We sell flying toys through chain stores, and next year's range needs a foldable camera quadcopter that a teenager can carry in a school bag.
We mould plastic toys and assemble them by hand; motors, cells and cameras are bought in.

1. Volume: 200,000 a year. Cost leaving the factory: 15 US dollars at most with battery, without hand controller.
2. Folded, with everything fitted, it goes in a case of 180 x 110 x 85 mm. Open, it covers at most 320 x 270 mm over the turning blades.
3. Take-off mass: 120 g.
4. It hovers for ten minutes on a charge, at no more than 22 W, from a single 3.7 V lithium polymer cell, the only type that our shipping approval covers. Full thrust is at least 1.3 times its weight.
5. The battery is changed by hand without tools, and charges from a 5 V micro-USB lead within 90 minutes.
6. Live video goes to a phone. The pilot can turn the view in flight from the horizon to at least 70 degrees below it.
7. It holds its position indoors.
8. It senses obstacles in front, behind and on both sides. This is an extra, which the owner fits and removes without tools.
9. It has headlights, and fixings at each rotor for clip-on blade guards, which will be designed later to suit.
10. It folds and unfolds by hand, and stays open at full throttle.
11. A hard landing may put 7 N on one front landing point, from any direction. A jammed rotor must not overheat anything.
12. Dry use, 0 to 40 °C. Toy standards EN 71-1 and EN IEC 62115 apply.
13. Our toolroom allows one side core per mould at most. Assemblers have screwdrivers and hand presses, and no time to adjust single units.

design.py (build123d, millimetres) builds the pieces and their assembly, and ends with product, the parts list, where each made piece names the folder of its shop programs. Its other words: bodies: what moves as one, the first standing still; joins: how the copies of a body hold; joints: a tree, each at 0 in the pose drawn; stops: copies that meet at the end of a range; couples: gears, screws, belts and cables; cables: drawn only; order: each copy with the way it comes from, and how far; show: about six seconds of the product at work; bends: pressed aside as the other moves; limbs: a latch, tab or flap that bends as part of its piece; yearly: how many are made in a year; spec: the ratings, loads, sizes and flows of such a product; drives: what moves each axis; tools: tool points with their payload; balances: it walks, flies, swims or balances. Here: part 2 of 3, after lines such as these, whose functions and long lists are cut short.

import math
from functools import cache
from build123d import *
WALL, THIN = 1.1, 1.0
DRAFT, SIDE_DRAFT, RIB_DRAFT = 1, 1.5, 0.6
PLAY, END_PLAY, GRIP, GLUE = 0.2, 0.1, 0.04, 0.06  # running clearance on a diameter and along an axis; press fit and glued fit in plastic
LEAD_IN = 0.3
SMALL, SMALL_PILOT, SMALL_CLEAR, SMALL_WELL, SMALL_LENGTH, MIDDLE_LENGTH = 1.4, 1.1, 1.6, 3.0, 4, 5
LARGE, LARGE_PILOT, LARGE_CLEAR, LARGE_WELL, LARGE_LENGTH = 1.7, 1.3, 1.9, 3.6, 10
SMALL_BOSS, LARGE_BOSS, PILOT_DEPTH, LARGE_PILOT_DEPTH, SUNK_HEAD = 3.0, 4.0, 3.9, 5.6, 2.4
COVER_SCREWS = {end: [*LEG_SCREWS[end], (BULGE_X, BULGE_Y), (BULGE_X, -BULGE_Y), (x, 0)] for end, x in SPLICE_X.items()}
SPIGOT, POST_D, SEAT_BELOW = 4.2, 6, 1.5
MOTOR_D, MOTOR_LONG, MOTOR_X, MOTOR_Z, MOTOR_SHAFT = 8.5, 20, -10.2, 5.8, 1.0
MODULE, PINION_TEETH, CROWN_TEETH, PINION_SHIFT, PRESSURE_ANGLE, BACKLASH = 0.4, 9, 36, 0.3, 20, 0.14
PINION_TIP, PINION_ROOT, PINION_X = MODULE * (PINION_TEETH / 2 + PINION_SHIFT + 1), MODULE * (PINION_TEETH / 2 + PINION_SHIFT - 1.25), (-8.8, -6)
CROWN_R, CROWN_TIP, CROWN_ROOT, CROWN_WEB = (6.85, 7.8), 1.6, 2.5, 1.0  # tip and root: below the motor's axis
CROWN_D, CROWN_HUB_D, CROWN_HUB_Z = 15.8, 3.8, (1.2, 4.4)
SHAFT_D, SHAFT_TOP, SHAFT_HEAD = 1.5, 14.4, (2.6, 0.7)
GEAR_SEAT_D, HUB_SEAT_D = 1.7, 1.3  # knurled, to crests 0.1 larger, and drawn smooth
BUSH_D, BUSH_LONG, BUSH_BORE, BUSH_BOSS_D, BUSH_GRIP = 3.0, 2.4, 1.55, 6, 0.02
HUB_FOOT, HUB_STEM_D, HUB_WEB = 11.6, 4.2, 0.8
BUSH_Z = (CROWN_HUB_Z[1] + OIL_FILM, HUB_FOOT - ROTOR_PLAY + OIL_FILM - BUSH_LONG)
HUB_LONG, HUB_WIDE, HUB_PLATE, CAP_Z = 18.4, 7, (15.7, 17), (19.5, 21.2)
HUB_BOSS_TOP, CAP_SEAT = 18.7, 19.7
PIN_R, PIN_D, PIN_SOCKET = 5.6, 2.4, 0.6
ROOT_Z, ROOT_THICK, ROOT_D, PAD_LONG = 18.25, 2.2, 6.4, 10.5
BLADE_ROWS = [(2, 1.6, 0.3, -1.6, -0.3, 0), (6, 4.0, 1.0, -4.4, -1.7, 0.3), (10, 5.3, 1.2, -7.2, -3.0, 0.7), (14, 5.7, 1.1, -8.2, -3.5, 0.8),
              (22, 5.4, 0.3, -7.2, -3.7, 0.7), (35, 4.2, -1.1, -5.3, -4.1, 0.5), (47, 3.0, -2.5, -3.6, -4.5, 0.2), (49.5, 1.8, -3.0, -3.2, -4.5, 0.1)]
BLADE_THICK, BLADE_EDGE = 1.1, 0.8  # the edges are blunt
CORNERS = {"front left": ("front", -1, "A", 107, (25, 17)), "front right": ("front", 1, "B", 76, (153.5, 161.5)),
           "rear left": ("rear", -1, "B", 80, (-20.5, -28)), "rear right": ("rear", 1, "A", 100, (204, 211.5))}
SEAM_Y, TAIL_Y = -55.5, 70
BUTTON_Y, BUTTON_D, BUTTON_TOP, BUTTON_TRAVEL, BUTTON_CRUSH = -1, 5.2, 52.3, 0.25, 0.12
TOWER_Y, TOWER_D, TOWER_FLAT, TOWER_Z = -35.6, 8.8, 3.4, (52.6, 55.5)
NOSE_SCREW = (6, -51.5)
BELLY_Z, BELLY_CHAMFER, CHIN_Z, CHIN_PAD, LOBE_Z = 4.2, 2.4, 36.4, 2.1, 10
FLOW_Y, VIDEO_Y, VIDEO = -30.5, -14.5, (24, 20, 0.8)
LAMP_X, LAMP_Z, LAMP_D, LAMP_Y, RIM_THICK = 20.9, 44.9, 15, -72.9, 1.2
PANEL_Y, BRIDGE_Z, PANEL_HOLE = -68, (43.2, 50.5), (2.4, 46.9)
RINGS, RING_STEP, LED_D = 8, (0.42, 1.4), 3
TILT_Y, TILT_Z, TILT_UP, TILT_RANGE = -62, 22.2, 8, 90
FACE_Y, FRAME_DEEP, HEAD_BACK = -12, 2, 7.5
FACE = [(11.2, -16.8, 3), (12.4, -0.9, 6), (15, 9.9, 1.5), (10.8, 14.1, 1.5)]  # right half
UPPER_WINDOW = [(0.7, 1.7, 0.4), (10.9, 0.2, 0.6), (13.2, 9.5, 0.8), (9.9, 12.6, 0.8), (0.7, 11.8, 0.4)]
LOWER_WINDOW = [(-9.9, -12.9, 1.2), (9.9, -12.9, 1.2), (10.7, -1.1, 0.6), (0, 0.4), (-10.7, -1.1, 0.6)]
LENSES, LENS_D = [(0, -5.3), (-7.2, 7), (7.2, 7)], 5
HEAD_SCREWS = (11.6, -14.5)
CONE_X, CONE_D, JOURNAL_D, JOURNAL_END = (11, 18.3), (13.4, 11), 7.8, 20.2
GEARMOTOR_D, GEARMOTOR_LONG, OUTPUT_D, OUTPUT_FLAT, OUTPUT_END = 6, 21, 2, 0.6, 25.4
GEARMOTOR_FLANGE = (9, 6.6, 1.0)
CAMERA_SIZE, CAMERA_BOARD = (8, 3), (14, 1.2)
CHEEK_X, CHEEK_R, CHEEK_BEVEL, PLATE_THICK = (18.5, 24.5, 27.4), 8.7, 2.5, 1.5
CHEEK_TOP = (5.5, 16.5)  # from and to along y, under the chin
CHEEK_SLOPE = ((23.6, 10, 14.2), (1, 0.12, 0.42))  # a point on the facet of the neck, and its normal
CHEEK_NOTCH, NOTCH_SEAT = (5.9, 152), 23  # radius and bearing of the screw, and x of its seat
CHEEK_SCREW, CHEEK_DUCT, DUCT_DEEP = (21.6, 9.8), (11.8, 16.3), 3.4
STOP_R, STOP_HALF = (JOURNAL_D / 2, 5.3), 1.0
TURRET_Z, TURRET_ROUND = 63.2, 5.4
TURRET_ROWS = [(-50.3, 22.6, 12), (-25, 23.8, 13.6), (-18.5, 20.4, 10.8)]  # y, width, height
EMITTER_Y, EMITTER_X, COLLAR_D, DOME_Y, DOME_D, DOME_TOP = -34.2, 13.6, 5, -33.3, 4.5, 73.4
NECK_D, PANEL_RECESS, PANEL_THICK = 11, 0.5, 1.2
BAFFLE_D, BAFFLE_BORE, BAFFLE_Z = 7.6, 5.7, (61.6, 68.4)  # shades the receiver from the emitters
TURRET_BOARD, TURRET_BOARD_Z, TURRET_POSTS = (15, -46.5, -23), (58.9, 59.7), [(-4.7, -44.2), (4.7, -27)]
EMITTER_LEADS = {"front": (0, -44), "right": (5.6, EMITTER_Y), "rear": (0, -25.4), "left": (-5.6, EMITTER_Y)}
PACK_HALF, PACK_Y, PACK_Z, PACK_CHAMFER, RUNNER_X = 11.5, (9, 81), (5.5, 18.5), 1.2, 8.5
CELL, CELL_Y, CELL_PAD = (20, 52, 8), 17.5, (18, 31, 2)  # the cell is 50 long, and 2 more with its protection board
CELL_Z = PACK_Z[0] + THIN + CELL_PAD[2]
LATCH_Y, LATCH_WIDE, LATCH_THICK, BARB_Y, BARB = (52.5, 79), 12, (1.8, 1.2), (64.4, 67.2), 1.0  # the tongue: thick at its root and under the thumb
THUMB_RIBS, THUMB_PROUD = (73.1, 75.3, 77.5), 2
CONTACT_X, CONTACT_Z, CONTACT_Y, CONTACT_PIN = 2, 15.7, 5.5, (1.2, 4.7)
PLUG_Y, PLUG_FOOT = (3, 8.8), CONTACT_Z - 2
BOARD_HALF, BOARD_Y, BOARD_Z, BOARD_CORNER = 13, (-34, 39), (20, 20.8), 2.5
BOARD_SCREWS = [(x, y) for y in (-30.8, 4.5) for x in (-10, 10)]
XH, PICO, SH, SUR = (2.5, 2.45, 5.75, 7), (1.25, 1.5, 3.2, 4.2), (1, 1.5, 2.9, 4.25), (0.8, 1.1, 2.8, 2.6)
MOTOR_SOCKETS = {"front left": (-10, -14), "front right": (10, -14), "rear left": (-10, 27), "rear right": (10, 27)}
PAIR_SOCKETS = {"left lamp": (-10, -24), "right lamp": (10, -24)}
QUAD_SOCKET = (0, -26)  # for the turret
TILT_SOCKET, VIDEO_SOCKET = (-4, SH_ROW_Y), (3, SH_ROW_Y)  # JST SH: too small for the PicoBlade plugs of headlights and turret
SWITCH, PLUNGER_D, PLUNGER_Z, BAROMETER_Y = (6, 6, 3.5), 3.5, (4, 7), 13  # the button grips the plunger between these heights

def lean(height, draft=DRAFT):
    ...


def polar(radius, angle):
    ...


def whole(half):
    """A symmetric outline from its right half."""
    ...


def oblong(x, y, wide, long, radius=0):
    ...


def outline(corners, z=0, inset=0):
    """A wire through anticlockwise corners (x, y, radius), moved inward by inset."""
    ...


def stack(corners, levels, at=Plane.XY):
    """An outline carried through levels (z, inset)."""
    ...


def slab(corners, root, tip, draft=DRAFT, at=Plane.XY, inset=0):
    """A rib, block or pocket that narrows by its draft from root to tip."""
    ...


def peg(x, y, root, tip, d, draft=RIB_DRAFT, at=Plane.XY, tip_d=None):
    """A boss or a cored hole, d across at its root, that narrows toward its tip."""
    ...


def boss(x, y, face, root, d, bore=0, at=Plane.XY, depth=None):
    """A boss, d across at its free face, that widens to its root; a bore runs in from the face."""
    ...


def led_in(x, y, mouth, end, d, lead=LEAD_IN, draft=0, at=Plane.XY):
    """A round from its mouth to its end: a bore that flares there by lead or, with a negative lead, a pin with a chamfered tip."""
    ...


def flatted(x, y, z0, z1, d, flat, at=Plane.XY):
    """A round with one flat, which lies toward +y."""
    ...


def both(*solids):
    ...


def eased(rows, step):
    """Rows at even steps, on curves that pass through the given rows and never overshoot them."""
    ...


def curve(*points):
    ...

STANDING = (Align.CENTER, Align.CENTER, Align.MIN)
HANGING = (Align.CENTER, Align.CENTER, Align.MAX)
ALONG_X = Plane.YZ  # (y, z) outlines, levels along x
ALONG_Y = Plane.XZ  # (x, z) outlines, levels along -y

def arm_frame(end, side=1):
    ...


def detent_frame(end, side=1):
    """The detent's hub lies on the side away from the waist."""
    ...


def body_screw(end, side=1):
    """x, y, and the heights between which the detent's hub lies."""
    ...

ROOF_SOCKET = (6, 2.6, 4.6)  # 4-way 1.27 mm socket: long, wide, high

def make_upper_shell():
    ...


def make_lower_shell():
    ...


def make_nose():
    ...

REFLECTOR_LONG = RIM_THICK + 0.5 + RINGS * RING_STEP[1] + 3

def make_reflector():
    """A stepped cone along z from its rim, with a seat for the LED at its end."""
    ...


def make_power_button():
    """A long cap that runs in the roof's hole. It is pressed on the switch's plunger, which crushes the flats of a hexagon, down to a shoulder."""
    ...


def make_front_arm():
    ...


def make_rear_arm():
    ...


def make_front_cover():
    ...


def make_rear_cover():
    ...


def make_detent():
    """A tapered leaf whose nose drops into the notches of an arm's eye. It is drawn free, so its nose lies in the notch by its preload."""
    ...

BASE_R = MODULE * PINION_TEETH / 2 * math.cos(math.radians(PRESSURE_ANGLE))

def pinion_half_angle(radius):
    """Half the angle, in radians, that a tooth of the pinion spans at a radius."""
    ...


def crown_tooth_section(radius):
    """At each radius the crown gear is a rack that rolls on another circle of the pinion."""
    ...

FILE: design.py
def make_crown_gear():
    web_top = MOTOR_Z - CROWN_ROOT
    tooth = Solid.make_loft([crown_tooth_section(r) for r in CROWN_R], ruled=True)
    with BuildPart() as gear:
        with BuildSketch(Plane.XY.offset(web_top)):
            Circle(CROWN_D / 2)
            with PolarLocations(4.1, 6):
                Circle(1.3, mode=Mode.SUBTRACT)
        extrude(amount=-CROWN_WEB)
        add(peg(0, 0, *CROWN_HUB_Z, CROWN_HUB_D, 0))
        with PolarLocations(0, CROWN_TEETH):
            add(tooth)
        add(led_in(0, 0, *CROWN_HUB_Z, GEAR_SEAT_D - GRIP), mode=Mode.SUBTRACT)
    return gear.part


JOURNAL_Z = (CROWN_HUB_Z[1], HUB_FOOT)
SHAFT_KNURLS = [(CROWN_HUB_Z[0] + 0.4, JOURNAL_Z[0] - 0.5), (JOURNAL_Z[1] + 0.4, SHAFT_TOP - 0.4)]


def shaft_profile(stock=0):
    """It steps down from the head, so that no knurl touches a bush, nor the gear the journal. stock: what is ground off the journal and the tip."""
    head, z, top = SHAFT_HEAD[0] / 2, CROWN_HUB_Z[0], SHAFT_TOP + stock
    gear, journal, hub = GEAR_SEAT_D / 2, SHAFT_D / 2 + stock, HUB_SEAT_D / 2
    return [(0, z - SHAFT_HEAD[1]), (head - 0.2, z - SHAFT_HEAD[1]), (head, z - SHAFT_HEAD[1] + 0.2), (head, z), (gear, z), (gear, JOURNAL_Z[0] - 0.3), (journal, JOURNAL_Z[0]),
            (journal, JOURNAL_Z[1]), (hub, JOURNAL_Z[1] + 0.2), (hub, SHAFT_TOP - 0.3), (hub - 0.1, top), (0, top)]


def make_rotor_shaft():
    with BuildPart() as shaft:
        with BuildSketch(Plane.XZ):
            Polygon(*shaft_profile(), align=None)
        revolve(axis=Axis.Z)
    return shaft.part


def make_hub():
    with BuildPart() as hub:
        with BuildSketch(Plane.XY.offset(HUB_PLATE[0])):
            SlotOverall(HUB_LONG - 0.6, HUB_WIDE - 0.6)
        extrude(amount=HUB_PLATE[1] - HUB_PLATE[0])
        add([peg(0, 0, HUB_PLATE[0], HUB_FOOT, HUB_STEM_D, DRAFT), peg(0, 0, HUB_PLATE[1], HUB_BOSS_TOP, HUB_STEM_D - 0.2, DRAFT)])
        with Locations((PIN_R, 0, HUB_PLATE[1]), (-PIN_R, 0, HUB_PLATE[1])):
            Cylinder(PIN_D / 2, CAP_Z[0] + PIN_SOCKET - 0.1 - HUB_PLATE[1], align=STANDING)
        chamfer(hub.edges().group_by(Axis.Z)[-1], 0.2)
        add([led_in(0, 0, HUB_FOOT, SHAFT_TOP, HUB_SEAT_D - GRIP), peg(0, 0, SHAFT_TOP + HUB_WEB, HUB_BOSS_TOP, SMALL_PILOT, 0)], mode=Mode.SUBTRACT)
    return hub.part


def make_hub_cap():
    with BuildPart() as cap:
        with BuildSketch(Plane.XY.offset(CAP_Z[0])):
            SlotOverall(HUB_LONG, HUB_WIDE)
        extrude(amount=CAP_Z[1] - CAP_Z[0])
        fillet(cap.edges().group_by(Axis.Z)[-1], 0.4)
        add(peg(0, 0, CAP_Z[0], HUB_BOSS_TOP, HUB_STEM_D + 0.3, 0))
        with Locations((0, 0, CAP_Z[1])):
            CounterBoreHole(SMALL_CLEAR / 2, SMALL_WELL / 2, CAP_Z[1] - CAP_SEAT)
        add([peg(x, 0, CAP_Z[0], CAP_Z[0] + PIN_SOCKET, PIN_D + 0.1, 0) for x in (PIN_R, -PIN_R)], mode=Mode.SUBTRACT)
    return cap.part


def blade_line(row, middle=0, edge=0):
    """The camber line of a section from trailing to leading edge, raised by so much in its middle and at its edges."""
    x, lead_y, lead_z, trail_y, trail_z, camber = row
    return curve((x, trail_y, trail_z + edge), (x, (lead_y + trail_y) / 2, (lead_z + trail_z) / 2 + camber + middle), (x, lead_y, lead_z + edge))


@cache
def make_blade_a():
    """Turns anticlockwise seen from above."""
    sections = []
    for row in eased(BLADE_ROWS, 2):
        top, bottom = (blade_line(row, way * BLADE_THICK / 2, way * BLADE_EDGE / 2) for way in (1, -1))
        sections.append(Wire([top, Edge.make_line(top @ 1, bottom @ 1), bottom, Edge.make_line(bottom @ 0, top @ 0)]))
    with BuildPart() as blade:
        with BuildSketch():
            Circle(ROOT_D / 2)
            with Locations((PAD_LONG / 2 + 0.5, -0.3)):
                Ellipse(PAD_LONG / 2 - 0.5, ROOT_D / 2 - 0.1)
        extrude(amount=ROOT_THICK / 2, both=True)
        add(Solid.make_loft(sections))
        Hole((PIN_D + PLAY) / 2)
    return blade.part


def make_blade_b():
    with BuildPart() as blade:
        add(make_blade_a().mirror(Plane.XZ))
    return blade.part


# ======== Camera head and cheeks
LENS_FACE_Y, LENS_FACE_THICK = FACE_Y + FRAME_DEEP, 1.3
CAMERA_Y = LENS_FACE_Y + LENS_FACE_THICK  # the camera module lies on the lens face, and its own lens looks through the lower hole


def head_half(way, levels, room_levels):
    """Half of the head with its trunnions: way is 1 for the front, -1 for the back."""
    with BuildPart() as room:
        add([stack(whole(FACE), room_levels, ALONG_Y), peg(0, 0, 1.5 - CONE_X[1], CONE_X[1] - 1.5, CONE_D[1] - 2.4, 0, ALONG_X)])
        root = way * 13
        wide = SMALL_BOSS if way > 0 else SMALL_WELL + 2
        ribs = [slab(oblong(0, z + math.copysign(2, z), wide, wide + 4, wide / 2 - 0.05), 0, root, -RIB_DRAFT, ALONG_Y) for z in HEAD_SCREWS]
        if way < 0:  # a cradle, whose slot takes the gearmotor's square flange and with it the torque
            x, across, thick = GEARMOTOR_FLANGE
            ribs.append(slab(oblong(x + 1, 0, thick + 4, across + 2), 0, root, -RIB_DRAFT, ALONG_Y).cut(slab(oblong(x, 0, thick + 0.05, across + 0.05), 1, -across / 2, 0, ALONG_Y)))
        add(ribs, mode=Mode.SUBTRACT)
    with BuildPart() as half:
        add([stack(whole(FACE), levels, ALONG_Y), *both(peg(0, 0, *CONE_X, CONE_D[0], at=ALONG_X, tip_d=CONE_D[1]), peg(0, 0, CONE_X[1], JOURNAL_END, JOURNAL_D, 0, ALONG_X))])
        add([room.part, peg(0, 0, -JOURNAL_END, JOURNAL_END, GEARMOTOR_D - GRIP, 0, ALONG_X)], mode=Mode.SUBTRACT)
        add(slab(oblong(0, 0, 60, 60), 0, way * 20, 0, ALONG_Y), mode=Mode.INTERSECT)
    return half.part


@cache
def make_head_front():
    with BuildPart() as front:
        add(head_half(1, [(-1, -0.02), (-FACE_Y - 0.4, 0.3), (-FACE_Y, 0.7)], [(-2, THIN - 0.03), (-LENS_FACE_Y, THIN + 0.25)]))
        add(stop_lug())
        windows = [*both(slab(UPPER_WINDOW, -FACE_Y + 0.1, -LENS_FACE_Y - 0.01, 4, ALONG_Y)), slab(LOWER_WINDOW, -FACE_Y + 0.1, -LENS_FACE_Y - 0.01, 4, ALONG_Y)]
        add([*windows, *(peg(0, z, 0, PILOT_DEPTH, SMALL_PILOT, 0, ALONG_Y) for z in HEAD_SCREWS)], mode=Mode.SUBTRACT)
    return front.part


def stop_lug():
    """Runs in a slot of the left cheek's plate, and ends the tilt."""
    return slab([(-STOP_HALF * 2, -STOP_R[1] + 0.5), (0, -STOP_R[1] + 0.2), (0, -STOP_R[0] + 0.4), (-STOP_HALF * 2, -STOP_R[0] + 1)], -CONE_X[1], -CHEEK_X[0] - PLATE_THICK + 0.2, 0, ALONG_X)


@cache
def make_head_back():
    with BuildPart() as back:
        add(head_half(-1, [(1, -0.02), (-4, 0.5), (-HEAD_BACK, 3.4)], [(2, THIN - 0.1), (-3.6, THIN + 0.55), (THIN - HEAD_BACK, 3.9)]))
        for z in HEAD_SCREWS:
            add([slab(oblong(0, z + math.copysign(2, z), SMALL_WELL, SMALL_WELL + 4, SMALL_WELL / 2 - 0.05), -1.2, -9, -RIB_DRAFT, ALONG_Y), peg(0, z, 0, -1.2, SMALL_CLEAR, 0, ALONG_Y)], mode=Mode.SUBTRACT)
    return back.part


def make_lens_face():
    """The dark plate behind the three windows; a pocket on its back takes the camera module."""
    back, side = -LENS_FACE_Y - LENS_FACE_THICK, CAMERA_SIZE[0]
    with BuildPart() as face:
        add(slab(whole(FACE), -LENS_FACE_Y, back, 0, ALONG_Y, inset=THIN + 0.35))
        add(slab(oblong(*LENSES[0], side + 2.8, side + 2.8), back, -CAMERA_Y - 1.5, RIB_DRAFT, ALONG_Y))
        add([slab(oblong(*LENSES[0], side + 0.02, side + 0.02), back, 0, -RIB_DRAFT, ALONG_Y), *(peg(x, z, 12, 0, LENS_D + GLUE, 0, ALONG_Y) for x, z in LENSES),
             *(slab(oblong(0, z + math.copysign(1.5, z), SMALL_BOSS + 0.4, SMALL_BOSS + 3.4, 1.5), 12, 0, 0, ALONG_Y) for z in HEAD_SCREWS)], mode=Mode.SUBTRACT)
    return face.part


def make_lens():
    """A clear disc with a raised rim and a domed middle, along z. The upper two are dummies of the camera's own."""
    r = LENS_D / 2
    with BuildPart() as lens:
        with BuildSketch(Plane.XZ):
            with BuildLine():
                dome = TangentArc((0, 1.5), (r - 1, THIN), tangent=(1, 0))
                Polyline(dome @ 1, (r - 0.6, 1.3), (r, 1.3), (r, 0), (0, 0), dome @ 0)
            make_face()
        revolve(axis=Axis.Z)
    return lens.part


def cheek_outline(x, inset):
    """About the tilt axis: a drum, with a neck up to the chin."""
    top, r = CHIN_Z - TILT_Z, CHEEK_R - inset
    drum = Edge.make_three_point_arc(*((x, *polar(r, a)) for a in (118, 225, 330)))
    rear = CHEEK_TOP[1] - 1.45 * inset
    neck = [(x, rear, top - 3.6 - 0.45 * inset), (x, rear, top - inset), (x, CHEEK_TOP[0] + 0.25 * inset, top - inset)]
    return Wire([drum, *Wire.make_polygon([drum @ 1, *neck, drum @ 0], close=False).edges()])


def cheek_body(*levels):
    return Solid.make_loft([cheek_outline(x, inset) for x, inset in levels], ruled=True)


def cheek_duct():
    return slab(oblong(sum(CHEEK_DUCT) / 2, CHIN_Z - TILT_Z, 2.3, 5), CHEEK_X[0] - 1, CHEEK_X[0] + DUCT_DEEP + 0.1, RIB_DRAFT, ALONG_X)


def cheek(driven):
    (inner, band, outer), slope = CHEEK_X, Plane(CHEEK_SLOPE[0], z_dir=CHEEK_SLOPE[1])
    top, screw, seat = CHIN_Z - TILT_Z, polar(*CHEEK_NOTCH), inner + PLATE_THICK
    notch = Plane(ALONG_X.from_local_coords((*screw, 0)), x_dir=(0, *polar(1, CHEEK_NOTCH[1])), z_dir=(1, 0, 0))
    well = oblong(2, 0, SMALL_WELL + 4, SMALL_WELL, SMALL_WELL / 2 - 0.05)
    with BuildPart() as room:
        add(cheek_body((inner - 1, WALL), (band - 0.4, WALL + 0.1), (outer - WALL, CHEEK_BEVEL + 0.7)))
        split(bisect_by=slope.offset(-WALL), keep=Keep.BOTTOM)
        ribs = [slab(well, NOTCH_SEAT - WALL, 30, -DRAFT, notch, -WALL), slab(oblong(CHEEK_SCREW[1], top - 2.25, SMALL_BOSS + 0.4, 5.5), seat, 30, -RIB_DRAFT, ALONG_X),
                *(slab(oblong(y, z, 1.2, 2.4), seat, 30, -RIB_DRAFT, ALONG_X) for y, z in ((0, CHEEK_R + 0.2), (0, 1 - CHEEK_R)))]
        add([*ribs, *([boss(0, 0, JOURNAL_END + 1, 30, 4.2, at=ALONG_X)] if driven else [])], mode=Mode.SUBTRACT)
    with BuildPart() as part:
        add(cheek_body((inner, 0), (band, lean(band - inner, RIB_DRAFT)), (outer, CHEEK_BEVEL)))
        split(bisect_by=slope, keep=Keep.BOTTOM)
        add(slab(oblong(sum(CHEEK_DUCT) / 2, top + (CHIN_PAD - 0.5) / 2, CHEEK_DUCT[1] - CHEEK_DUCT[0], CHIN_PAD + 0.5), inner, inner + DUCT_DEEP, RIB_DRAFT, ALONG_X))  # keys into the chin
        add(room.part, mode=Mode.SUBTRACT)
        add([slab(well, NOTCH_SEAT, 29, -DRAFT, notch), peg(*screw, seat, NOTCH_SEAT, SMALL_CLEAR, 0, ALONG_X),
             peg(*CHEEK_SCREW, top + 1, top - PILOT_DEPTH, SMALL_PILOT, 0),
             flatted(0, 0, JOURNAL_END, OUTPUT_END + 0.3, OUTPUT_D - GRIP, OUTPUT_FLAT, ALONG_X) if driven else cheek_duct()], mode=Mode.SUBTRACT)
    return part.part


def make_right_cheek():
    return cheek(True)


def make_left_cheek():
    with BuildPart() as part:
        add(cheek(False).mirror(Plane.YZ))
    return part.part


def cheek_plate():
    """Closes a cheek toward the head, and is the bearing of its trunnion."""
    inner, screw = CHEEK_X[0], polar(*CHEEK_NOTCH)
    with BuildPart() as plate:
        add([cheek_body((inner, WALL + 0.12), (inner + PLATE_THICK, WALL + 0.12)), peg(*screw, inner + PLATE_THICK, NOTCH_SEAT - WALL, SMALL_BOSS, 0, ALONG_X)])
        add([peg(0, 0, inner, NOTCH_SEAT, JOURNAL_D + PLAY, 0, ALONG_X), peg(*screw, inner, NOTCH_SEAT, SMALL_PILOT, 0, ALONG_X)], mode=Mode.SUBTRACT)
    return plate.part


def make_right_cheek_plate():
    return cheek_plate()


def make_left_cheek_plate():
    with BuildPart() as plate:
        add(cheek_plate().mirror(Plane.YZ))
        first, reach = 270 - TILT_UP, STOP_R[1] + 0.15
        with BuildSketch(ALONG_X.offset(-CHEEK_X[0])):  # the slot that the head's stop lug runs in
            with BuildLine():
                arc = CenterArc((0, 0), reach, first - 27, TILT_RANGE + 27)
                Polyline(arc @ 1, (0, 0), polar(STOP_R[0] - 0.6, first - 37), arc @ 0)
            make_face()
        extrude(amount=-PLATE_THICK, mode=Mode.SUBTRACT)
    return plate.part


# ======== Obstacle turret
TURRET_FRONT, TURRET_REAR, TURRET_SEAT = TURRET_ROWS[0][0], TURRET_ROWS[-1][0], TURRET_BOARD_Z[0] - 0.95


def turret_section(y, wide, high, wall=0):
    return ALONG_Y * outline(oblong(0, TURRET_Z, wide, high, TURRET_ROUND * high / TURRET_ROWS[0][2] - 0.1), -y, wall)


def turret_body(wall=0):
    (y0, *mouth), middle, (y1, *tail) = TURRET_ROWS
    solid = Solid.make_loft([turret_section(y0, *mouth, wall), turret_section(*middle, wall), turret_section(y1, *tail, 1.05 * wall)], ruled=True)
    end = y1 - wall - 0.05
    return solid.cut(slab([(end, TURRET_Z), (end - lean(8), TURRET_Z - 8), (y1 + 2, TURRET_Z - 8), (y1 + 2, TURRET_Z + 8), (end - lean(8), TURRET_Z + 8)], -15, 15, 0, ALONG_X))


def emitter_holes():
    return [*both(peg(EMITTER_Y, TURRET_Z, 9.5, EMITTER_X + 1, LED_D + 0.1, 0, ALONG_X)), peg(0, TURRET_Z, -TURRET_REAR - 1, -TURRET_REAR + 2, LED_D + 0.1, 0, ALONG_Y)]


def turret_half(way):
    """way is 1 for the upper half, -1 for the lower."""
    root, panel_back = TURRET_Z + way * 9, TURRET_FRONT + PANEL_RECESS + PANEL_THICK
    with BuildPart() as room:
        add(turret_body(WALL))
        ribs = [slab(oblong(x, panel_back + 0.55, 2, WALL), TURRET_Z + way * 3.6, root, 0) for x in (-3.5, 3.5)]  # the panel's stops
        ribs += [boss(x, y, TURRET_BOARD_Z[0], root, SMALL_WELL + 1.9) for x, y in TURRET_POSTS if way < 0]
        add(ribs, mode=Mode.SUBTRACT)
    with BuildPart() as half:
        add([turret_body(), *both(led_in(EMITTER_Y, TURRET_Z, EMITTER_X, 11, COLLAR_D, -LEAD_IN, at=ALONG_X))])
        if way < 0:
            add(peg(0, TOWER_Y, TURRET_Z - 5, TOWER_Z[0], NECK_D + 0.4, DRAFT))
        add([room.part, *emitter_holes()], mode=Mode.SUBTRACT)
        add(slab(oblong(0, -35, 40, 40), TURRET_Z, TURRET_Z + way * 15, 0), mode=Mode.INTERSECT)
    return half.part


def make_turret_top():
    with BuildPart() as top:
        add([turret_half(1), *(boss(x, y, TURRET_BOARD_Z[1], TURRET_Z + 5.9, SMALL_BOSS + 0.2) for x, y in TURRET_POSTS)])
        add(boss(0, DOME_Y, BAFFLE_Z[0], TURRET_Z + 5.9, BAFFLE_D))
        add([led_in(0, DOME_Y, *BAFFLE_Z, BAFFLE_BORE, draft=RIB_DRAFT), led_in(0, DOME_Y, BAFFLE_Z[1], 72, DOME_D + 0.1),
             *(peg(x, y, TURRET_BOARD_Z[1], TURRET_BOARD_Z[1] + PILOT_DEPTH, SMALL_PILOT, 0) for x, y in TURRET_POSTS)], mode=Mode.SUBTRACT)
    return top.part


def make_turret_base():
    with BuildPart() as base:
        add(turret_half(-1))
        for x, y in TURRET_POSTS:
            add([peg(x, y, TURRET_SEAT, TURRET_BOARD_Z[0], SMALL_CLEAR, 0), peg(x, y, TURRET_SEAT, TURRET_SEAT - 3, SMALL_WELL, -RIB_DRAFT)], mode=Mode.SUBTRACT)
        add([flatted(0, TOWER_Y, TOWER_Z[0], TOWER_Z[1] + END_PLAY, TOWER_D + PLAY, TOWER_FLAT + PLAY / 2), peg(0, TOWER_Y, TOWER_Z[1], TOWER_Z[1] + 3.5, 6.6, -DRAFT)], mode=Mode.SUBTRACT)
    return base.part


def make_turret_panel():
    y, wide, high = TURRET_ROWS[0]
    face = -y - PANEL_RECESS
    with BuildPart() as panel:
        extrude(Face(turret_section(-face, wide, high, WALL + 0.01)), amount=PANEL_THICK, dir=(0, 1, 0))
        add(peg(0, TURRET_Z, face, face + 2, COLLAR_D + 1, 8, ALONG_Y))
        add(led_in(0, TURRET_Z, face + 2, face - PANEL_THICK, LED_D + 0.2, 0.45, at=ALONG_Y), mode=Mode.SUBTRACT)
    return panel.part


def make_turret_board():
    wide, front, rear = TURRET_BOARD
    with BuildPart() as board:
        with BuildSketch(), Locations((0, (front + rear) / 2)):
            RectangleRounded(wide, rear - front, 1)
        extrude(amount=TURRET_BOARD_Z[1] - TURRET_BOARD_Z[0])
        with Locations(*TURRET_POSTS):
            Hole(SMALL_CLEAR / 2)
    return board.part


# ======== Battery
PACK_PLAN, LID_Z = whole([(PACK_HALF, PACK_Y[0], 1.5), (PACK_HALF, PACK_Y[1], 2.8)]), PACK_Z[1] - THIN
PACK_SOCKET, CHARGER, USB = (8, 6, 3.6), (18, 8.4, 0.8), (7.5, 5, 2.6)  # wide, long, high; the socket is micro-USB B
SOCKET_FLANGE = (10.4, 1)  # wide and thick; it lies behind the pack's front wall
CHARGER_Y, CHARGER_Z = (PACK_Y[1] - THIN - 0.1 - CHARGER[1], PACK_Y[1] - THIN - 0.1), LID_Z - USB[2] - CHARGER[2]
BULKHEAD_Y = CHARGER_Y[0] - 0.15 - THIN / 2


def pack(wall=0):
    knee = PACK_Z[0] + PACK_CHAMFER + 0.4 * wall
    side = wall + lean(LID_Z - knee, RIB_DRAFT)
    return stack(PACK_PLAN, [(PACK_Z[0] + wall, side + PACK_CHAMFER - 0.6 * wall), (knee, side), (LID_Z + wall, wall)])


def pack_openings():
    return [slab(oblong(0, PACK_Y[0], PACK_SOCKET[0] + 0.1, 2.6), CONTACT_Z - PACK_SOCKET[2] / 2, LID_Z + 1, -RIB_DRAFT),
            slab(oblong(0, PACK_Y[1], USB[0] + 0.4, 2.6), CHARGER_Z + CHARGER[2], LID_Z + 1, -RIB_DRAFT)]


def make_battery_case():
    floor, socket_z, socket_back = PACK_Z[0] + THIN, CONTACT_Z - PACK_SOCKET[2] / 2, PACK_Y[0] + PACK_SOCKET[1]
    root, tip = LATCH_Y[0], LATCH_Y[1] - 1
    thick, thin = (PACK_Z[0] + t for t in LATCH_THICK)
    with BuildPart() as room:
        add(pack(THIN))
        # the socket lies on two ribs, and a cross wall takes the push of its plug
        ribs = [*both(slab(oblong(3, PACK_Y[0] + 3, 0.9, 7), socket_z, 0, -RIB_DRAFT)), slab(oblong(0, socket_back + 0.65, 11, 1.2), CONTACT_Z + 1, 0, -RIB_DRAFT)]
        # the charger lies on two ledges, and two stops take the push of the USB plug
        ribs += both(slab(oblong(PACK_HALF - 2, PACK_Y[1] - 4, 4, 0.9), CHARGER_Z, 0, -RIB_DRAFT), slab(oblong(PACK_HALF - 2, BULKHEAD_Y, 4.4, THIN + 0.1), CHARGER_Z + 2, 0, -RIB_DRAFT))
        add(ribs, mode=Mode.SUBTRACT)
    with BuildPart() as case:
        add(pack())
        add([room.part, *both(slab(oblong(LATCH_WIDE / 2 + 0.5, sum(LATCH_Y) / 2, 1, LATCH_Y[1] - LATCH_Y[0]), 0, floor, 0)), slab(oblong(0, LATCH_Y[1] - 0.5, LATCH_WIDE, 1), 0, floor, 0),
             *pack_openings()], mode=Mode.SUBTRACT)
        # the latch: a thickened tongue in the floor, with a barb and a ribbed thumb pad
        back = [(root - 3, floor), (tip, floor), (tip, thin), (CELL_Y + CELL[1], thin), (BARB_Y[0], thick), (root - 1.5, thick)]
        barb = [(BARB_Y[0], PACK_Z[0]), (BARB_Y[1] - 0.6, PACK_Z[0] - BARB), (BARB_Y[1], PACK_Z[0] - BARB), (BARB_Y[1], PACK_Z[0])]
        add([*(slab(side, -LATCH_WIDE / 2, LATCH_WIDE / 2, 0, ALONG_X) for side in (back, barb)),
             *(slab(oblong(0, y, LATCH_WIDE - 1, 0.96, 0.35), PACK_Z[0], PACK_Z[0] - THUMB_PROUD, RIB_DRAFT) for y in THUMB_RIBS)])
    return case.part

def make_battery_lid():
    with BuildPart() as lid:
        with BuildSketch(Plane.XY.offset(LID_Z)):
            add(Face(outline(PACK_PLAN)))
            with Locations((0, TAIL_Y + 5.2)), GridLocations(13, 2.4, 2, 3):  # the charger's heat leaves here; air comes in round the latch
                SlotOverall(4.4, 1.1, mode=Mode.SUBTRACT)
        extrude(amount=THIN)
        chamfer(lid.faces().sort_by(Axis.Z)[-1].outer_wire().edges(), 0.3)
        inset = THIN + 0.65  # of the locating tabs
        tabs = [*((PACK_HALF - inset, y, 1.2, 3) for y in (PACK_Y[0] + 4.5, PACK_Y[1] - 4.5)), *((7, y, 2.4, 1.2) for y in (PACK_Y[0] + inset, PACK_Y[1] - inset))]
        add(both(*(slab(oblong(*tab), LID_Z, LID_Z - 1.2, 0) for tab in tabs)))
        add([slab(oblong(0, TAIL_Y + y, 7, 1), PACK_Z[1], PACK_Z[1] + 0.2, 0) for y in (2.5, 4.5, 6.5, 8.5)])  # finger grip
        # a bulkhead parts the charger from the cell and stops the latch short of it; a rib keeps the charger down
        add([slab(oblong(0, BULKHEAD_Y, LATCH_WIDE, THIN + 0.1), LID_Z, CELL_Z, 0.5), slab(oblong(0, CHARGER_Y[0] + 0.6, THIN, 2), LID_Z, CHARGER_Z + CHARGER[2] + 0.05, 0)])
    return lid.part


def make_flight_board():
    with BuildPart() as board:
        with BuildSketch(), Locations((0, sum(BOARD_Y) / 2)):
            RectangleRounded(2 * BOARD_HALF, BOARD_Y[1] - BOARD_Y[0], BOARD_CORNER)
        extrude(amount=BOARD_Z[1] - BOARD_Z[0])
        with Locations(*BOARD_SCREWS):
            Hole(SMALL_CLEAR / 2)
    return board.part


# ======== Bought parts
def turned(*profile):
    with BuildPart() as part:
        with BuildSketch(Plane.XZ):
            Polygon(*profile, align=None)
        revolve(axis=Axis.Z)
    return part.part


def tapping_screw(d, length):
    r, head, high = d / 2, round(1.9 * d, 1) / 2, 0.83 * d
    with BuildPart() as screw:
        add(turned((0, -length), (0.15, -length), (r, 0.8 * d - length), (r, 0), (head, 0), (head, 0.58 * high), (0.7 * head, high), (0, high)))
        with Locations((0, 0, high)):
            Box(d, 0.25 * d, high, mode=Mode.SUBTRACT)
            Box(0.25 * d, d, high, mode=Mode.SUBTRACT)
    return screw.part


def make_small_screw():
    return tapping_screw(SMALL, SMALL_LENGTH)


def make_middle_screw():
    return tapping_screw(SMALL, MIDDLE_LENGTH)


def make_sunk_screw():
    r, head = SMALL / 2, SUNK_HEAD / 2
    with BuildPart() as screw:
        add(turned((0, -SMALL_LENGTH), (0.15, -SMALL_LENGTH), (r, 0.8 - SMALL_LENGTH), (r, r - head), (head, 0), (0, 0)))
        Box(1.2, 0.35, 0.9, mode=Mode.SUBTRACT)
        Box(0.35, 1.2, 0.9, mode=Mode.SUBTRACT)
    return screw.part


def make_body_screw():
    return tapping_screw(LARGE, LARGE_LENGTH)


def make_bush():
    return turned((BUSH_BORE / 2, 0), (BUSH_D / 2 - 0.15, 0), (BUSH_D / 2, 0.15), (BUSH_D / 2, BUSH_LONG - 0.15), (BUSH_D / 2 - 0.15, BUSH_LONG), (BUSH_BORE / 2, BUSH_LONG))


def make_motor():
    """The can, along -z from its front face."""
    r = MOTOR_D / 2
    return turned((0, -MOTOR_LONG), (r - 0.3, -MOTOR_LONG), (r, 0.3 - MOTOR_LONG), (r, -0.3), (r - 0.3, 0), (MOTOR_SHAFT / 2 + 0.02, 0), (MOTOR_SHAFT / 2 + 0.02, -15), (0, -15))


def make_motor_rotor():
    """The motor's shaft, with the pinion that it is sold with."""
    radii = (PINION_ROOT, *(BASE_R + (PINION_TIP - BASE_R) * share for share in (0, 0.17, 0.38, 0.65, 1)))
    flank = [(r, math.degrees(pinion_half_angle(r))) for r in radii]
    tooth = [*((r, -a) for r, a in flank), *flank[::-1]]
    with BuildPart() as rotor:
        with BuildSketch(Plane.XY.offset(PINION_X[0] - MOTOR_X)):
            Polygon(*(polar(r, a + 90 + 360 * k / PINION_TEETH) for k in range(PINION_TEETH) for r, a in tooth), align=None)
        extrude(amount=PINION_X[1] - PINION_X[0])
        add(peg(0, 0, -14.9, PINION_X[0] - MOTOR_X, MOTOR_SHAFT, 0))
    return rotor.part


def make_gearmotor():
    r, end, (x, across, thick) = GEARMOTOR_D / 2, -GEARMOTOR_LONG, GEARMOTOR_FLANGE
    with BuildPart() as case:
        add(turned((0, end), (r - 0.3, end), (r, end + 0.3), (r, 0), (OUTPUT_D / 2 + 0.02, 0), (OUTPUT_D / 2 + 0.02, -3), (0, -3)))
        with Locations((0, 0, x - JOURNAL_END)):
            Box(across, across, thick)
    return case.part


def make_gearmotor_output():
    with BuildPart() as shaft:
        add([peg(0, 0, -2.9, 0.6, OUTPUT_D, 0), flatted(0, 0, 0.6, OUTPUT_END - JOURNAL_END, OUTPUT_D, OUTPUT_FLAT)])
    return shaft.part


def make_camera_module():
    """Looks along +z from the front of its body."""
    with BuildPart() as module:
        Box(CAMERA_SIZE[0], CAMERA_SIZE[0], CAMERA_SIZE[1], align=HANGING)
        Cylinder(LENS_D / 2, LENS_FACE_THICK - THIN, align=STANDING)
        with Locations((0, 0, -CAMERA_SIZE[1])):
            Box(CAMERA_BOARD[0], CAMERA_SIZE[0], CAMERA_BOARD[1], align=HANGING)  # the USB bridge
    return module.part


def make_camera_lens():
    return make_lens()


def make_flow_camera():
    with BuildPart() as module:
        Box(CAMERA_SIZE[0], CAMERA_SIZE[0], CAMERA_SIZE[1], align=HANGING)
        Cylinder(LENS_D / 2, 0.9, align=STANDING)
    return module.part


CAMERA_SOCKETS = {"front": (-5, -7.5, VIDEO[2]), "flow": (5, -7.5, VIDEO[2])}


def make_video_module():
    with BuildPart() as module:
        Box(*VIDEO, align=STANDING)
        with Locations((0, 2.5, VIDEO[2])):
            Box(14, 13, 2, align=STANDING)  # shield
        with Locations(CAMERA_SOCKETS["flow"]):
            Box(7, 3, 2, align=STANDING)  # for a flat flex
        add(Pos(CAMERA_SOCKETS["front"]) * socket(SUR, 4))
    return module.part


def lamp_body(d, long, flange):
    with BuildPart() as lamp:
        Cylinder(d / 2, long, align=STANDING)
        fillet(lamp.edges().sort_by(Axis.Z)[-1], d / 2 - 0.1)
        Cylinder(d / 2 + 0.4, flange, align=STANDING)
    return lamp.part


def make_lamp():
    with BuildPart() as lamp:
        add(lamp_body(LED_D, 5.2, 1))
        with Locations((-1.27, 0), (1.27, 0)):
            Box(0.5, 0.5, 4, align=HANGING)
    return lamp.part


def make_emitter():
    """A 3 mm infrared LED that looks along +x, standing on its bent leads."""
    high = TURRET_Z - TURRET_BOARD_Z[1]
    with BuildPart() as emitter:
        add(lamp_body(LED_D, 5.2, 1).moved(Location((1.4, 0, high), (0, 90, 0))))
        for y in (-1.27, 1.27):
            add([slab(oblong(0, y, 0.5, 0.5), 0, high + 0.25, 0), slab(oblong(0.8, y, 1.6, 0.5), high - 0.25, high + 0.25, 0)])
    return emitter.part


RECEIVER_PINS = [(1.27 * (k - 1), 0) for k in range(3)]


def make_receiver():
    foot, high = 6.6, DOME_TOP - TURRET_BOARD_Z[1]
    with BuildPart() as receiver:
        add(lamp_body(DOME_D, high - foot, 1).moved(Location((0, 0, foot))))
        with Locations(*RECEIVER_PINS):
            Box(0.45, 0.4, foot, align=STANDING)
    return receiver.part


TURRET_PINS = [(1.27 * (k - 1.5), 0) for k in range(4)]


def make_turret_plug():
    """Hangs under the turret's board."""
    with BuildPart() as plug:
        Box(5.1, 2.1, 2.5, align=HANGING)
        with Locations(*TURRET_PINS):
            Cylinder(0.2 + GRIP / 2, 6.2, align=HANGING)
    return plug.part


def make_roof_socket():
    with BuildPart() as socket:
        Box(*ROOF_SOCKET, align=HANGING)
        with Locations(*TURRET_PINS):
            Hole(0.2, 3.4)
    return socket.part


def socket(family, ways):
    """Its pins, which are clipped 0.5 under the board, are left off"""
    pitch, margin, deep, high = family
    long = pitch * (ways - 1) + 2 * margin
    with BuildPart() as part:
        Box(long, deep, high, align=STANDING)
        with Locations((0, 0, 1)):
            Box(long - 1, deep - 1.2, high, align=STANDING, mode=Mode.SUBTRACT)
        with Locations((0, deep / 2, 1.5)):
            Box(1.2, 2, high, align=STANDING, mode=Mode.SUBTRACT)  # keyway
    return part.part


def plug(family, ways):
    pitch, margin, deep, high = family
    long = pitch * (ways - 1) + 2 * margin
    with BuildPart() as part:
        with Locations((0, 0, 1)):
            Box(long - 1 + GRIP, deep - 1.2 + GRIP, high - 1, align=STANDING)
        with Locations((0, 0, high)):
            Box(long - 0.2, deep - 1.2, 1, align=STANDING)
        with Locations((0, deep / 2 - 0.5, 1.8)):
            Box(1, 0.8, high - 1.8, align=STANDING)  # key
    return part.part


PLUNGER_COLLAR = (PLUNGER_D + 0.8, 2.4, 3)  # across, from, to


def make_switch():
    across, low, high = PLUNGER_COLLAR
    with BuildPart() as switch:
        Box(*SWITCH, align=STANDING)
        add([peg(0, 0, low - BUTTON_TRAVEL, high, across + 0.1, 0), peg(0, 0, high, SWITCH[2], PLUNGER_D + 0.1, 0)], mode=Mode.SUBTRACT)
    return switch.part


def make_switch_plunger():
    (across, low, high), r, top = PLUNGER_COLLAR, PLUNGER_D / 2, PLUNGER_Z[1]
    return turned((0, low), (across / 2, low), (across / 2, high), (r, high), (r, top), (0, top))


def make_motor_fuse():
    with BuildPart() as fuse:
        Box(3.2, 1.6, 0.6, align=STANDING)
    return fuse.part


def make_foam():
    with BuildPart() as foam:
        Box(6, 6, 4, align=STANDING)
        Box(3, 3, 1.2, align=STANDING, mode=Mode.SUBTRACT)
    return foam.part


def make_battery_plug():
    """Hangs under the flight board, with its two pins toward the tail."""
    with BuildPart() as part:
        add(slab(oblong(0, sum(PLUG_Y) / 2, PACK_SOCKET[0], PLUG_Y[1] - PLUG_Y[0]), BOARD_Z[0], PLUG_FOOT, 0))
        add([led_in(x, CONTACT_Z, -PLUG_Y[1] - CONTACT_PIN[1], -PLUG_Y[1], CONTACT_PIN[0], -0.4, at=ALONG_Y) for x in (-CONTACT_X, CONTACT_X)])
    return part.part


def make_battery_socket():
    with BuildPart() as part:
        with Locations((0, PACK_Y[0] + PACK_SOCKET[1] / 2, CONTACT_Z)):
            Box(*PACK_SOCKET)
        with Locations((0, PACK_Y[0] + THIN + 0.06 + SOCKET_FLANGE[1] / 2, CONTACT_Z)):
            Box(*SOCKET_FLANGE, PACK_SOCKET[2])
        add([led_in(x, CONTACT_Z, -PACK_Y[0], -PACK_Y[0] - CONTACT_PIN[1] - LEAD_IN, CONTACT_PIN[0], 0.5, at=ALONG_Y) for x in (-CONTACT_X, CONTACT_X)], mode=Mode.SUBTRACT)
    return part.part


def make_cell_pad():
    with BuildPart() as pad:
        Box(*CELL_PAD, align=(Align.CENTER, Align.MIN, Align.MAX))
    return pad.part


def make_cell():
    with BuildPart() as cell:
        Box(*CELL, align=(Align.CENTER, Align.MIN, Align.MIN))
        fillet(cell.edges().filter_by(Axis.Y), 1.5)
    return cell.part


def make_charger():
    """Its origin is under the mouth of its micro-USB socket."""
    with BuildPart() as charger:
        with Locations((0, CHARGER_Y[1] - PACK_Y[1], 0)):
            Box(*CHARGER, align=(Align.CENTER, Align.MAX, Align.MIN))
        with Locations((0, 0, CHARGER[2])):
            Box(*USB, align=(Align.CENTER, Align.MAX, Align.MIN))
        with Locations((0, 0, CHARGER[2] + 0.4)):
            Box(6.9, 3.5, 1.85, align=(Align.CENTER, Align.MAX, Align.MIN), mode=Mode.SUBTRACT)
    return charger.part


# ======== Where things stand
FLIP = Rot(180, 0, 0)
AXIS_X = Location(ALONG_X)  # turns a part's z into x
AXIS_Y = Location(ALONG_Y)  # turns a part's z into -y
CHEEKS = Pos(0, TILT_Y, TILT_Z)
HEAD = CHEEKS * Rot(-TILT_UP, 0, 0)
ARMS = [arm_frame(end, side) for end, side, *_ in CORNERS.values()]
MOTORS = [place * Pos(MOTOR_X, 0, MOTOR_Z) * AXIS_X for place in ARMS]
ARM_SCREWS = [(name, place * Pos(x, y, -THIN) * FLIP) for place, (name, corner) in zip(ARMS, CORNERS.items()) for x, y in COVER_SCREWS[corner[0]]]
HUBS = [Pos(place.position) * Rot(0, 0, corner[3]) for place, corner in zip(ARMS, CORNERS.values())]
BLADES = {hand: [(name, k, Pos((hub * Pos(way * PIN_R, 0, ROOT_Z)).position) * Rot(0, 0, corner[4][k]))
                 for hub, (name, corner) in zip(HUBS, CORNERS.items()) if corner[2] == hand for k, way in enumerate((-1, 1))] for hand in "AB"}
BODY_SCREWS = [body_screw(end, side) for end, side, *_ in CORNERS.values()]
EMITTER_BEARINGS = {"front": -90, "right": 0, "rear": 90, "left": 180}


def on_board(x, y, turn=0):
    return Pos(x, y, BOARD_Z[1]) * Rot(0, 0, turn)


MOTOR_PLUGS = [on_board(x, y, 90 if y < 0 else -90) for x, y in MOTOR_SOCKETS.values()]  # pin 1 lies toward the board's nearer end
MOTOR_FUSES = [on_board(x, y - math.copysign(7, y)) for x, y in MOTOR_SOCKETS.values()]
PAIR_PLUGS = [on_board(x, y, 90) for x, y in PAIR_SOCKETS.values()]
QUAD_PLUG, TILT_PLUG, VIDEO_PLUG = on_board(*QUAD_SOCKET), on_board(*TILT_SOCKET), on_board(*VIDEO_SOCKET)
VIDEO_MODULE = Pos(0, VIDEO_Y, BELLY_Z + WALL + 1)
CAMERA_PLUG = VIDEO_MODULE * Pos(CAMERA_SOCKETS["front"])
LAMPS = [Pos(side * LAMP_X, LAMP_Y - RIM_THICK + REFLECTOR_LONG + 1, LAMP_Z) * AXIS_Y for side in (-1, 1)]

if __name__ == "__main__":
    screw, bush, motor, rotor, gear, shaft = make_small_screw(), make_bush(), make_motor(), make_motor_rotor(), make_crown_gear(), make_rotor_shaft()
    hub, cap, blade_b, detent, long_screw = make_hub(), make_hub_cap(), make_blade_b(), make_detent(), make_body_screw()
    sunk_screw, middle_screw, motor_fuse = make_sunk_screw(), make_middle_screw(), make_motor_fuse()
    reflector, lamp, lens, emitter = make_reflector(), make_lamp(), make_lens(), make_emitter()
    motor_socket, motor_plug, pair_socket, pair_plug, quad_socket, quad_plug = (make(*kind) for kind in ((XH, 2), (PICO, 2), (PICO, 4)) for make in (socket, plug))
    assembly = Compound(children=[
        Location() * make_lower_shell(),  # Lower shell-1
        Location() * make_upper_shell(),  # Upper shell-1
        Location() * make_nose(),  # Nose-1
        *[Pos(side * NOSE_SCREW[0], NOSE_SCREW[1], BRIDGE_Z[0]) * FLIP * screw for side in (-1, 1)],  # Nose screw
        *[Pos(side * LAMP_X, LAMP_Y - RIM_THICK, LAMP_Z) * Rot(-90, 0, 0) * reflector for side in (-1, 1)],  # Reflector
        *[place * lamp for place in LAMPS],  # Headlight LED
        *[Pos(x, y, low - SEAT_BELOW) * FLIP * long_screw for x, y, low, _ in BODY_SCREWS],  # Body screw
        *[detent_frame(end, side) * detent for end, side, *_ in CORNERS.values()],  # Detent
        *[place * make_front_arm() for place in ARMS[:2]],  # Front arm
        *[place * make_rear_arm() for place in ARMS[2:]],  # Rear arm
        *[place * make_front_cover() for place in ARMS[:2]],  # Front arm cover
        *[place * make_rear_cover() for place in ARMS[2:]],  # Rear arm cover
        *[place * sunk_screw for _, place in ARM_SCREWS],  # Arm screw
        *[place * Pos(0, 0, z) * bush for place in ARMS for z in BUSH_Z],  # Bush
        *[place * motor for place in MOTORS],  # Motor
        *[place * rotor for place in MOTORS],  # Motor pinion
        *[place * gear for place in ARMS],  # Crown gear
        *[place * shaft for place in ARMS],  # Rotor shaft
        *[place * hub for place in HUBS],  # Hub
        *[place * cap for place in HUBS],  # Hub cap
        *[place * Pos(0, 0, CAP_SEAT) * screw for place in HUBS],  # Hub screw
        *[place * make_blade_a() for *_, place in BLADES["A"]],  # Blade A
        *[place * blade_b for *_, place in BLADES["B"]],  # Blade B
        HEAD * make_head_front(),  # Head front-1
        HEAD * make_head_back(),  # Head back-1
        *[HEAD * Pos(0, 1.2, z) * Rot(-90, 0, 0) * screw for z in HEAD_SCREWS],  # Head screw
        HEAD * make_lens_face(),  # Lens face-1
        *[HEAD * Pos(x, LENS_FACE_Y + THIN, z) * AXIS_Y * lens for x, z in LENSES[1:]],  # Lens
        HEAD * Pos(0, LENS_FACE_Y + THIN, LENSES[0][1]) * AXIS_Y * make_camera_lens(),  # Camera lens-1
        HEAD * Pos(0, CAMERA_Y, LENSES[0][1]) * AXIS_Y * make_camera_module(),  # Camera module-1
        HEAD * Pos(JOURNAL_END, 0, 0) * AXIS_X * make_gearmotor(),  # Tilt gearmotor-1
        CHEEKS * Pos(JOURNAL_END, 0, 0) * AXIS_X * make_gearmotor_output(),  # Tilt output shaft-1
        CHEEKS * make_left_cheek(),  # Left cheek-1
        CHEEKS * make_right_cheek(),  # Right cheek-1
        CHEEKS * make_left_cheek_plate(),  # Left cheek plate-1
        CHEEKS * make_right_cheek_plate(),  # Right cheek plate-1
        *[CHEEKS * Pos(side * NOTCH_SEAT, *polar(*CHEEK_NOTCH)) * Rot(0, side * 90, 0) * screw for side in (-1, 1)],  # Cheek screw
        *[Pos(side * CHEEK_SCREW[0], TILT_Y + CHEEK_SCREW[1], CHIN_Z + CHIN_PAD) * middle_screw for side in (-1, 1)],  # Chin screw
        Location() * make_turret_base(),  # Turret base-1
        Location() * make_turret_top(),  # Turret top-1
        *[Pos(x, y, TURRET_SEAT) * FLIP * middle_screw for x, y in TURRET_POSTS],  # Turret screw
        Location() * make_turret_panel(),  # Turret panel-1
        Pos(0, 0, TURRET_BOARD_Z[0]) * make_turret_board(),  # Turret board-1
        *[Pos(*EMITTER_LEADS[way], TURRET_BOARD_Z[1]) * Rot(0, 0, turn) * emitter for way, turn in EMITTER_BEARINGS.items()],  # Infrared LED
        Pos(0, DOME_Y, TURRET_BOARD_Z[1]) * make_receiver(),  # Infrared receiver-1
        Pos(0, TOWER_Y, TURRET_BOARD_Z[0]) * make_turret_plug(),  # Turret plug-1
        Pos(0, TOWER_Y, TOWER_Z[1]) * make_roof_socket(),  # Roof socket-1
        Pos(0, 0, BOARD_Z[0]) * make_flight_board(),  # Flight board-1
        *[on_board(x, y) * screw for x, y in BOARD_SCREWS],  # Board screw
        *[place * motor_socket for place in MOTOR_PLUGS],  # Motor socket
        *[place * motor_plug for place in MOTOR_PLUGS],  # Motor plug
        *[place * motor_fuse for place in MOTOR_FUSES],  # Motor fuse
        *[place * pair_socket for place in PAIR_PLUGS],  # Two-way socket
        *[place * pair_plug for place in PAIR_PLUGS],  # Two-way plug
        TILT_PLUG * socket(SH, 2),  # Tilt socket-1
        TILT_PLUG * plug(SH, 2),  # Tilt plug-1
        VIDEO_PLUG * socket(SH, 4),  # Video socket-1
        VIDEO_PLUG * plug(SH, 4),  # Video plug-1
        QUAD_PLUG * quad_socket,  # Four-way socket-1
        QUAD_PLUG * quad_plug,  # Four-way plug-1
        on_board(0, BUTTON_Y) * make_switch(),  # Power switch-1
        on_board(0, BUTTON_Y) * make_switch_plunger(),  # Switch plunger-1
        Pos(0, BUTTON_Y, 0) * make_power_button(),  # Power button-1
        on_board(0, BAROMETER_Y) * make_foam(),  # Barometer foam-1
        Location() * make_battery_plug(),  # Battery plug-1
        VIDEO_MODULE * make_video_module(),  # Video module-1
        CAMERA_PLUG * plug(SUR, 4),  # Camera plug-1
        Pos(0, FLOW_Y, BELLY_Z + WALL) * FLIP * make_flow_camera(),  # Flow camera-1
        Location() * make_battery_case(),  # Battery case-1
        Location() * make_battery_lid(),  # Battery lid-1
        Pos(0, CELL_Y, CELL_Z) * make_cell(),  # Cell-1
        Pos(0, CELL_Y + 0.5, CELL_Z) * make_cell_pad(),  # Cell pad-1
        Location() * make_battery_socket(),  # Battery socket-1
        Pos(0, PACK_Y[1], CHARGER_Z) * make_charger(),  # Charger-1
    ])


def made(folder, material="ABS", finish="#3a332d plastic", **more):
    return {"folder": folder, "material": material, "finish": finish, **more}


def bought(name, grams, finish, material, **more):
    return {"bought": name, "grams": grams, "finish": finish, "material": material, **more}


MOTOR_NAME = "coreless DC motor 8520, 3.7 V 2.2 A (3 A for a minute), 15000 rpm a volt, 0.3 ohm, with 9-tooth pinion of module 0.4 and AWG 26 leads"
GEARMOTOR_NAME = "DC gear motor 6 x 21, 700:1, 3.7 V 0.1 A, with slip clutch"
CAMERA_NAME = "CMOS camera module 8 x 8 on a USB bridge board, 3.3 V, with lens and round 4-core lead"
SWITCH_NAME = "tactile switch 6 x 6 x 7, 12 V 50 mA"
PIECES = {
    **{name: made(name.lower().replace(" ", "_")) for name in (
        "Lower shell", "Upper shell", "Nose", "Power button", "Front arm", "Rear arm", "Front arm cover", "Rear arm cover", "Hub cap", "Head front", "Head back",
        "Left cheek", "Right cheek", "Left cheek plate", "Right cheek plate", "Turret base", "Turret top", "Turret panel", "Battery case", "Battery lid")},
    "Reflector": made("reflector", finish="silver plastic", inside="#2a2522 plastic"),
    "Detent": made("detent", "acetal (POM)", "white plastic", flexible=True),
    "Hub": made("hub", "acetal (POM)"),
    "Crown gear": made("crown_gear", "acetal (POM)", "white plastic"),
    "Rotor shaft": made("rotor_shaft", "stainless steel 304", "stainless steel"),
    "Blade A": made("blade_a", "PP", "#4a433c plastic"),
    "Blade B": made("blade_b", "PP", "#4a433c plastic"),
    "Lens face": made("lens_face", "PC", "black plastic"),
    "Lens": made("lens", "acrylic", "clear"),
    "Flight board": made("flight_board", "FR4", "green plastic"),
    "Turret board": made("turret_board", "FR4", "green plastic"),
    **{f"{name} screw": {"bought": f"TAPPING {SMALL}x{SMALL_LENGTH}"} for name in ("Nose", "Hub", "Head", "Cheek", "Board")},
    **{f"{name} screw": {"bought": f"TAPPING {SMALL}x{MIDDLE_LENGTH}"} for name in ("Chin", "Turret")},
    "Arm screw": bought(f"countersunk thread-forming screw {SMALL} x {SMALL_LENGTH}", 0.05, "blackened steel", "steel",
                        threads=[{"male": True, "d": SMALL, "pitch": -0.45, "from": [0, 0, (SMALL - SUNK_HEAD) / 2], "to": [0, 0, -SMALL_LENGTH]}]),
    "Body screw": {"bought": f"TAPPING {LARGE}x{LARGE_LENGTH}"},
    "Bush": bought("oil-filled sintered bronze bush 1.5 x 3 x 2.4, knurled outside", 0.08, "bronze", "sintered bronze"),
    "Motor": bought(MOTOR_NAME, 4.8, "nickel steel", "steel"),
    "Motor pinion": bought(MOTOR_NAME, 0.2, "brass", "brass"),
    "Tilt gearmotor": bought(GEARMOTOR_NAME, 1.3, "nickel steel", "steel"),
    "Tilt output shaft": bought(GEARMOTOR_NAME, 0.1, "steel", "steel"),
    "Camera module": bought(CAMERA_NAME, 0.67, "black plastic", "plastic"),
    "Camera lens": bought(CAMERA_NAME, 0.03, "clear", "plastic"),
    "Camera plug": bought("JST SUR plug, 4-way, 0.5 A", 0.02, "white plastic", "PA6"),
    "Flow camera": bought("optical flow camera module 8 x 8, 3.3 V, with flat flex", 0.4, "black plastic", "plastic"),
    "Video module": bought("WiFi video module 20 x 24 for two cameras, 3.7 V 0.8 W, with printed aerial", 2.5, "green plastic", "FR4"),
    "Headlight LED": {"bought": "LED 3", "finish": "clear"},
    "Infrared LED": bought("infrared LED 3 mm, 940 nm, 1.3 V 0.03 W, 100 mA in pulses, leads formed", 0.1, "#2b2b33 plastic", "plastic"),
    "Infrared receiver": bought("infrared receiver module, 38 kHz, with amplifier, band-pass and gain control, 3 V 0.002 W, shielded base, 4.5 mm all-round dome", 0.2, "black plastic", "plastic"),
    "Turret plug": bought("connector, 4 pins at 1.27 mm, board plug, 1 A", 0.1, "black plastic", "plastic"),
    "Roof socket": bought("connector, 4 pins at 1.27 mm, socket with lead, 1 A", 0.2, "black plastic", "plastic"),
    "Motor socket": bought("JST XH socket, 2-way, 3 A", 0.25, "white plastic", "PA6"),
    "Motor plug": bought("JST XH plug, 2-way, 3 A", 0.15, "white plastic", "PA6"),
    "Motor fuse": bought("chip fuse 1206, fast, 3 A, opens within 5 s at 6 A", 0.01, "white plastic", "FR4"),
    "Two-way socket": bought("PicoBlade socket, 2-way, 1 A", 0.05, "white plastic", "PA6"),
    "Two-way plug": bought("PicoBlade plug, 2-way, 1 A", 0.04, "white plastic", "PA6"),
    "Tilt socket": bought("JST SH socket, 2-way, 1 A", 0.05, "white plastic", "PA6"),
    "Tilt plug": bought("JST SH plug, 2-way, 1 A", 0.03, "white plastic", "PA6"),
    "Video socket": bought("JST SH socket, 4-way, 1 A", 0.08, "white plastic", "PA6"),
    "Video plug": bought("JST SH plug, 4-way, 1 A", 0.05, "white plastic", "PA6"),
    "Four-way socket": bought("PicoBlade socket, 4-way, 1 A", 0.08, "white plastic", "PA6"),
    "Four-way plug": bought("PicoBlade plug, 4-way, 1 A", 0.06, "white plastic", "PA6"),
    "Power switch": bought(SWITCH_NAME, 0.2, "steel", "steel"),
    "Switch plunger": bought(SWITCH_NAME, 0.05, "black plastic", "plastic"),
    "Barometer foam": bought("open-cell foam pad 6 x 6 x 4, self-adhesive", 0.01, "dark grey plastic", "foam"),
    "Battery plug": bought("battery connector, 2 pins at 4 mm, right-angle board plug, 15 A", 0.5, "black plastic", "PA6"),
    "Battery socket": bought("battery connector, 2 pins at 4 mm, flanged socket, 15 A", 0.4, "black plastic", "PA6"),
    "Cell": bought("lithium polymer cell 802050, 3.7 V 800 mAh 20 C, with 15 A protection circuit and thermistor", 15.5, "silver plastic", "plastic"),
    "Cell pad": bought("foam tape 18 x 31 x 2, double-sided", 0.08, "dark grey plastic", "foam"),
    "Charger": bought("micro-USB switching charger module for one lithium cell, 5 V 0.8 A, 90 % efficient, with thermistor input", 0.7, "green plastic", "FR4"),
}

UP, DOWN, RIGHT, LEFT, AFT, FORE = [0, 0, 1], [0, 0, -1], [1, 0, 0], [-1, 0, 0], [0, 1, 0], [0, -1, 0]


def spot(place, *point):
    return [round(v, 3) for v in (place * Pos(*point)).position]


def heading(place, way):
    return [round(v, 5) for v in (place * Pos(*way)).position - place.position]


def copies(name, *numbers):
    return [f"{name}-{n}" for n in numbers]


def put(what, way=None, travel=20):
    return {"put": [what] if isinstance(what, str) else what, **({"from": way, "travel": travel} if way else {})}


def wire(d, colour, *through):
    return {"d": d, "finish": f"{colour} plastic", "through": [list(point) for point in through]}


def on(body, place, point, way):
    return body, spot(place, *point), heading(place, way)


def into_plug(place, family, offset=0):
    return on("frame", place, (offset * family[0] / 2, 0, family[3] + 1), DOWN)


BODIES, JOINTS, JOINS, STOPS, COUPLES, DRIVES, BENDS, CABLES, ARM_GROUPS, OPEN_BLADES = {"frame": ["Lower shell-1"]}, [], [], [], [], [], [], [], [], {}
